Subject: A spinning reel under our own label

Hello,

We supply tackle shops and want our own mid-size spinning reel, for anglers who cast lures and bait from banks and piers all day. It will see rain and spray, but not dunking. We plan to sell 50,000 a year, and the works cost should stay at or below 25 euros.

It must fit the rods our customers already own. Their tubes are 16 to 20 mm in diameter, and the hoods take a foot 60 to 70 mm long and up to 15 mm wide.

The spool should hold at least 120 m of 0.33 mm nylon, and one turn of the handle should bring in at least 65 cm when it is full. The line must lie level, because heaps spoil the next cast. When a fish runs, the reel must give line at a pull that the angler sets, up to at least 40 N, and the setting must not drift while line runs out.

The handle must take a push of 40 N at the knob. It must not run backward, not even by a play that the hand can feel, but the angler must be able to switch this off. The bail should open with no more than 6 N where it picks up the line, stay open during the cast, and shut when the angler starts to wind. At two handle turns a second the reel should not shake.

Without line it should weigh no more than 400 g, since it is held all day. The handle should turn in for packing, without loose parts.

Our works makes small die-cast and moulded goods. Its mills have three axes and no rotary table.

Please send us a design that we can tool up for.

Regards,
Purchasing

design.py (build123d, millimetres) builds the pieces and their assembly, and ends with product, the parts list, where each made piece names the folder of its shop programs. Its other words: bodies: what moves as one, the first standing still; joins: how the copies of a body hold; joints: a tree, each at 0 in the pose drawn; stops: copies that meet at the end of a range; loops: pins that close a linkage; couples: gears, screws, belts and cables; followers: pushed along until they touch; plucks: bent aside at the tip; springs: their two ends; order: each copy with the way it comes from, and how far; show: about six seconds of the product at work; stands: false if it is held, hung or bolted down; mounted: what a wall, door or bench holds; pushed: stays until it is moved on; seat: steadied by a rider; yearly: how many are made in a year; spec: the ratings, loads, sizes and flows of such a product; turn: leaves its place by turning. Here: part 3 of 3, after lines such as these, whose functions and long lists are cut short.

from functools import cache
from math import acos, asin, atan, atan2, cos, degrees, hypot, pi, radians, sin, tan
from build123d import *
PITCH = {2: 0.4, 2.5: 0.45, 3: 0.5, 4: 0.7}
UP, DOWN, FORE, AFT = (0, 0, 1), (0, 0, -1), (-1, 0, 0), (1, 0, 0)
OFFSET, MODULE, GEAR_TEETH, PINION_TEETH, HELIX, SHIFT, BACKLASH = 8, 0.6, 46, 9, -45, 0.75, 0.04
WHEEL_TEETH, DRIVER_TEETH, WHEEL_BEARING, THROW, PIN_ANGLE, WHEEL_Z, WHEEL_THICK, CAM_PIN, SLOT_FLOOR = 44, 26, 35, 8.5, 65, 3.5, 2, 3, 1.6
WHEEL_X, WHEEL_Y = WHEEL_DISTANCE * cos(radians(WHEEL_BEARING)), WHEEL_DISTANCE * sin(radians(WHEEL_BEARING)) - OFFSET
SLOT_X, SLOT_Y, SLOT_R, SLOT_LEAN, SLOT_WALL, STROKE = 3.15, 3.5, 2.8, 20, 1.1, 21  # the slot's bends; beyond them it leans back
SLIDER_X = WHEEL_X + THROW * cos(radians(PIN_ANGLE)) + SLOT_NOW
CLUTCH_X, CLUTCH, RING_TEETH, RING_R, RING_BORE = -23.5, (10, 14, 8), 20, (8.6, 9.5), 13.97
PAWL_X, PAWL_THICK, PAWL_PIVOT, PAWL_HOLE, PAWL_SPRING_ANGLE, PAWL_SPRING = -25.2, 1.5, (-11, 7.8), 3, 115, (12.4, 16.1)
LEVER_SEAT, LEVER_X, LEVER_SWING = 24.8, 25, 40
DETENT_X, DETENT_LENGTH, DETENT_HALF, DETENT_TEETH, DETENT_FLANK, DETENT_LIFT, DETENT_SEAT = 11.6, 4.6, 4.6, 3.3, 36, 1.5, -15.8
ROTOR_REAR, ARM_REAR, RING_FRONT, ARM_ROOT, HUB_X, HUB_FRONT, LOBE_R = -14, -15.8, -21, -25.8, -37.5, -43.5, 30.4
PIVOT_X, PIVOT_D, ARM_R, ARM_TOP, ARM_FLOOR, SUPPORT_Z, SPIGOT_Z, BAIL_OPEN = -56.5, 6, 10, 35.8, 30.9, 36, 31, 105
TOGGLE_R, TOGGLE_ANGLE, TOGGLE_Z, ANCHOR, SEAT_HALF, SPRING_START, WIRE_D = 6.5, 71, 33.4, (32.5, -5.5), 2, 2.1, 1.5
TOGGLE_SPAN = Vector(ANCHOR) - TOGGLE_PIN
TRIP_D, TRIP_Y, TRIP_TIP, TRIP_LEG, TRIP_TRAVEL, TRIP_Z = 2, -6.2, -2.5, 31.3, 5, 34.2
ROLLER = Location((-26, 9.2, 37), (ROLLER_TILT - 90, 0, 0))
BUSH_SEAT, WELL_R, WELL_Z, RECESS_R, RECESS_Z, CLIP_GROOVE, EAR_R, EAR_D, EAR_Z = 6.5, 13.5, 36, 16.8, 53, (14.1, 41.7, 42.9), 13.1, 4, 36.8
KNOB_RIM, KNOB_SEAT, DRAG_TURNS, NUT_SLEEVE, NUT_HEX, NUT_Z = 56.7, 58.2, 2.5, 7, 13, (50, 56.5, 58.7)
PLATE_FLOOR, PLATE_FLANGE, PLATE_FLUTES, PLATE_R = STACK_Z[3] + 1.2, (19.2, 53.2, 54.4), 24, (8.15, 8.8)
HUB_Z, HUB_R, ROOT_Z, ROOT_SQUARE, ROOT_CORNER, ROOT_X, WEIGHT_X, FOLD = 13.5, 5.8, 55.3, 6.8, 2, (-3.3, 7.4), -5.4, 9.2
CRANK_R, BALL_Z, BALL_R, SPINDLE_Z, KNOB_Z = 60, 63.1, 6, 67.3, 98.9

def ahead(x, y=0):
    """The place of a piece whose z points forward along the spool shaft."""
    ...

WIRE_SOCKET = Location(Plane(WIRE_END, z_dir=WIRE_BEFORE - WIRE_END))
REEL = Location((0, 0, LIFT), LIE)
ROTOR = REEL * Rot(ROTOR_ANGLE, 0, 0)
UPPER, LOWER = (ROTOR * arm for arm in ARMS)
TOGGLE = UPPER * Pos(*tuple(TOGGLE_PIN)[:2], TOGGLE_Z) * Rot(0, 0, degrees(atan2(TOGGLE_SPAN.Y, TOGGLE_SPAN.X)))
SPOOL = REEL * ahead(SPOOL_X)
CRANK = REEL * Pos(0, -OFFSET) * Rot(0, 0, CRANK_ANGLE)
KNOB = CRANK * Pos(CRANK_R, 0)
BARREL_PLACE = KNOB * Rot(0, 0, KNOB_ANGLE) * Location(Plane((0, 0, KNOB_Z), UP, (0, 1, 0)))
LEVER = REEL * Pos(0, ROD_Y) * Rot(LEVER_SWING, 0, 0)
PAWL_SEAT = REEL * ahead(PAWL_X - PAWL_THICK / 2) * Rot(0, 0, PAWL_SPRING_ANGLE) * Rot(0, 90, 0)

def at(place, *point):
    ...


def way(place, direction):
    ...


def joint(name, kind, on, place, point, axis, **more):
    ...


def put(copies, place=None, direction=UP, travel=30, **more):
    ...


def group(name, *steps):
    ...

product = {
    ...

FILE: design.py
    "joints": [
        joint("crank", "hinge", "frame", CRANK, (0, 0, 0), DOWN, holds_by="hand"),
        joint("fold", "turn-slide", "crank", CRANK, (0, 0, ROOT_Z), AFT, range={"slide": [0, FOLD], "turn": [0, 180]}, after={"lock": 360 * FOLD / PITCH[4], "fold.slide": FOLD}, holds_by=["Lock weight-1", "Crank hub-1"]),
        joint("lock", "screw", "fold", CRANK, (0, 0, ROOT_Z), FORE, pitch=PITCH[4], range=[0, 5760], comes_out=True),
        joint("knob", "hinge", "fold", KNOB, (0, 0, KNOB_Z), UP),
        joint("rotor", "hinge", "frame", REEL, (HUB_X, 0, 0), AFT),  # the clutch lets it turn back only while the ring is free
        joint("bail", "hinge", "rotor", UPPER, (0, 0, 0), DOWN, range=[0, BAIL_OPEN]),
        joint("roller", "hinge", "bail", UPPER * ROLLER, (0, 0, 0), UP),
        joint("toggle", "hinge", "bail", TOGGLE, (0, 0, 0), UP),
        joint("seat", "slide", "toggle", UPPER, (*ANCHOR, TOGGLE_Z), TOGGLE_SPAN.normalized()),
        joint("trip", "slide", "rotor", LOWER, (TRIP_LEG, TRIP_Y, TRIP_Z), AFT, range=[0, TRIP_TRAVEL + 0.1]),
        joint("wheel", "hinge", "frame", REEL, (WHEEL_X, WHEEL_Y, WHEEL_Z), UP),
        joint("traverse", "slide", "frame", REEL, (SLIDER_X, 0, 0), AFT, range=[WHEEL_X - SLIDER_X + s * STROKE / 2 for s in (-1, 1)]),
        joint("spool", "hinge", "traverse", SPOOL, (0, 0, WELL_Z), DOWN, holds_by=["Felt washer-3", "Keyed washer-2"]),
        joint("drag", "screw", "traverse", SPOOL, (0, 0, NUT_Z[0]), DOWN, pitch=PITCH[4], range=[-4320, 360 * DRAG_TURNS], comes_out=True, holds_by=["Knob click-1", "Drag plate-1"]),
        joint("plate", "slide", "traverse", SPOOL, (0, 0, PLATE_FLOOR), UP, range=[0, 17], comes_out=True),
        joint("lever", "hinge", "frame", LEVER, (LEVER_X, 0, 0), FORE, range=[0, 2 * LEVER_SWING], holds_by=["Detent-1", "Stop pin-1"]),
        joint("detent", "slide", "frame", LEVER, (DETENT_X, 0, 0), FORE, range=[0, DETENT_LIFT]),
        joint("pawl", "hinge", "frame", REEL * ahead(PAWL_X), (*PAWL_PIVOT, 0), UP, range=[0, 12]),
        joint("ring", "hinge", "frame", REEL, (CLUTCH_X, 0, 0), FORE, after={"lever": 2 * LEVER_SWING}, holds_by=["Pawl-1", "Clutch ring-1"])],
    "stops": [
        {"joint": "bail", "at": 0, "between": ["Bail arm-1", "Rotor-1"]}, {"joint": "bail", "at": BAIL_OPEN, "between": ["Bail arm-1", "Rotor-1"]},
        {"joint": "lever", "at": 0, "between": ["Stop pin-1", "Body-1"]}, {"joint": "lever", "at": 2 * LEVER_SWING, "between": ["Stop pin-1", "Body-1"]},
        {"joint": "drag", "at": 360 * DRAG_TURNS, "between": ["Drag nut-1", "Drag plate-1"]}, {"joint": "lock", "at": 0, "between": ["Lock weight-1", "Crank hub-1"]}],
    "couples": [
        {"follows": "rotor", "drive": "crank", "ratio": GEAR_TEETH / PINION_TEETH, "between": ["Pinion-1", "Face gear-1"]},
        {"follows": "wheel", "drive": "crank", "ratio": DRIVER_TEETH / WHEEL_TEETH, "between": ["Traverse gear-1", "Traverse pinion-1"]}],
    "loops": [{"between": ["seat", "rotor"], "at": at(UPPER, *ANCHOR, ARM_FLOOR - 1), "axis": way(UPPER, UP)}],
    "followers": [
        {"joint": "pawl", "between": ["Pawl-1", "Cam rod-1"], "toward": -1}, {"joint": "trip", "between": ["Trip rod-1", "Bail holder-1"], "pushed": True},
        {"joint": "detent", "between": ["Detent-1", "Stop pin-1"], "toward": -1}, {"joint": "traverse", "between": ["Slider-1", "Traverse gear-1"], "pushed": True},
        {"joint": "plate", "between": ["Drag plate-1", "Plate keeper-1"], "pushed": True}],
    "plucks": [["Click spring-1", "Click wheel-1"], ["Knob click-1", "Drag plate-1"], ["Knob click-2", "Drag plate-1"]],
    "springs": [
        {"copy": "Bail spring-1", "from": ["toggle", at(TOGGLE, SPRING_START, 0, 0)], "to": ["seat", at(TOGGLE, TOGGLE_SPAN.length - SEAT_HALF, 0, 0)]},
        {"copy": "Drag spring-1", "from": ["plate", at(SPOOL, 0, 0, PLATE_FLOOR)], "to": ["drag", at(SPOOL, 0, 0, NUT_Z[1])]},
        {"copy": "Detent spring-1", "from": ["frame", at(LEVER, DETENT_SEAT, 0, 0)], "to": ["detent", at(LEVER, DETENT_X, 0, 0)]},
        {"copy": "Pawl spring-1", "from": ["pawl", at(PAWL_SEAT, 0, 0, PAWL_SPRING[0])], "to": ["frame", at(PAWL_SEAT, 0, 0, PAWL_SPRING[1])]}],
    # Crank hub and screw cap are not pushed on, but cast and moulded round axle and bolt
    "order": [
        put("Body-1"), put("Side panel-1", REEL), put("Panel screw-1", REEL, DOWN), put("Gear bearing outer-1, Gear bearing inner-1", REEL, DOWN),
        *(put(c, REEL, DOWN) for c in ("Traverse pinion-1", "Traverse gear-1", "Traverse washer-1", "Traverse screw-1", "Slider-1")), put("Guide rod-1", REEL, AFT, 45),
        put("Detent-1", REEL, DOWN), put("Detent spring-1", REEL, DOWN), put("Cam rod-1", REEL, AFT, 70), put("Stop pin-1", path=[way(LEVER, (0, -8, 0)), way(REEL, (0, 0, -20))]),
        group("pinion", put("Pinion-1"), put("Pinion bearing outer-1, Pinion bearing inner-1", REEL, FORE, 35)), put("@pinion", REEL, FORE),
        put("Spool shaft-1", REEL, FORE, 75), put("Slider screw-1", REEL, DOWN), put("Face gear-1", REEL, DOWN, 40), put("Shim-1", REEL, DOWN),
        group("cover", put("Side cover-1"), put("Gear bearing outer-2, Gear bearing inner-2", REEL)), put("@cover", REEL, DOWN),
        put("Cover screw-1, Cover screw-2, Cover screw-3", REEL, DOWN), put("Rear guard-1", REEL, AFT), put("Guard screw-1", REEL, AFT),
        put("Lever-1", REEL, AFT),  # pressed on while the cam rod's bare front end stands on an anvil
        group("clutch", put("Clutch ring-1"), put("Roller clutch-1, Clutch sleeve-1", REEL, FORE)), put("@clutch", REEL, FORE, 75),
        put("Pawl-1", REEL, FORE, 75), put("Pawl spring-1", REEL, FORE, 75), put("Pinion bearing outer-2, Pinion bearing inner-2", REEL, FORE, 75), put("Clutch case-1", REEL, FORE, 80),
        put("Case screw-1, Case screw-2, Case screw-3", REEL, FORE, 75),
        group("toggle", put("Toggle rod-1"), put("Toggle washer-1", TOGGLE, AFT, 35), put("Bail spring-1", TOGGLE, AFT, 35), put("Spring seat-1", TOGGLE, AFT)),
        group("roller", put("Line roller-1"), *(put(f"Roller bearing outer-{k}, Roller bearing inner-{k}", UPPER * ROLLER, side) for k, side in ((1, DOWN), (2, UP)))),
        group("wire", put("Bail wire-1"), put("Bail holder-1", LOWER * WIRE_SOCKET, DOWN), *(put(c, UPPER * ROLLER) for c in ("Roller collar-1", "@roller", "Roller shim-1"))),
        group("rotor", put("Rotor-1"), put("Rim weight-1", REEL, AFT), put("Rim screw-1", REEL, FORE, 40), put("@toggle", UPPER), put("Trip rod-1", LOWER),
              put("Arm cover-1", UPPER), put("Arm screw-1", UPPER), put("Arm cover-2", LOWER), put("Arm screw-2", LOWER),
              put("@wire", path=[way(LOWER, (0, 0, 9)), way(REEL, (-40, 0, 0))]), put("Bail arm-1", UPPER), put("Roller screw-1", UPPER * ROLLER),
              *(put(f"Pivot {name}-{k}", path=[way(arm, (0, 0, -10)), way(REEL, (-45, 0, 0))]) for k, arm in ((1, UPPER), (2, LOWER)) for name in ("washer", "screw"))),
        put("@rotor", REEL, FORE, 85), put("Rotor nut-1", REEL, FORE, 55), put("Balance weight-1", REEL, FORE, 55), put("Lock screw-1", REEL, FORE, 55),
        put("Cross pin-1", path=[way(REEL, (0, 0, 10)), way(REEL, (-45, 0, 0))]), put("Click wheel-1", REEL, FORE, 45), put("Thrust washer-1", REEL, FORE, 45),
        group("spool", put("Spool-1"), put("Spool bush-1", SPOOL, DOWN, 35), put("Lip ring-1", SPOOL), put("Click spring-1", SPOOL, DOWN, 35), put("Click screw-1", SPOOL, DOWN, 35),
              *(put(c, SPOOL) for c in ("Felt washer-1", "Keyed washer-1", "Felt washer-2", "Eared washer-1", "Felt washer-3", "Keyed washer-2", "Drag clip-1")), put("Line-1", in_place="wound")),
        group("drag", put("Drag knob-1"),
              *(put(c, SPOOL, DOWN) for c in ("Drag nut-1", "Drag spring-1", "Drag plate-1", "Plate keeper-1", "Knob click-1, Knob click-2", "Keeper screw-1, Keeper screw-2"))),
        put("@spool", SPOOL, UP, 70), put("@drag", SPOOL),
        group("grip", put("Knob-1"), put("Knob sleeve-1", KNOB, DOWN), put("Knob end-1", BARREL_PLACE), put("Knob end-2", BARREL_PLACE, DOWN)),
        group("crank", put("Crank axle-1"), put("Crank hub-1", CRANK, UP, 40), put("Crank collar-1", CRANK, DOWN, 50), put("Crank arm-1", CRANK, AFT), put("Lock weight-1", CRANK, FORE),
              put("Knob spindle-1", KNOB), put("@grip", KNOB), put("Knob washer-1", KNOB), put("Knob screw-1", KNOB), put("Knob cap-1", KNOB)),
        put("@crank", REEL, UP, 60), group("cap", put("Cap bolt-1"), put("Screw cap-1", REEL, DOWN)), put("@cap", REEL, DOWN)],
    "show": [{"move": {"bail": BAIL_OPEN}, "seconds": 0.9}, {"move": {"bail": 0}, "seconds": 0.5}, {"move": {"crank": 720, "knob": 720}, "seconds": 4, "steady": True},
             {"move": {"spool": 180}, "seconds": 0.8}],
    # Winding is rated at 15 N on the line, the drag at 50 N (both legs of the line pull the roller), the knob at 50 N; the mass is with line
    "spec": {"grams": 445, "work": [{"drive": "crank", "by": "hand", "out": "rotor", "travel": 360 * GEAR_TEETH / PINION_TEETH, "newtons": 350}],
             "loads": [{"on": "Line roller-1", "newtons": 71, "way": way(ROTOR, (-0.71, 0.28, -0.65))}, {"joint": "crank", "newton_metres": 3}]},
    "stands": False, "mounted": ["Body-1"],
}
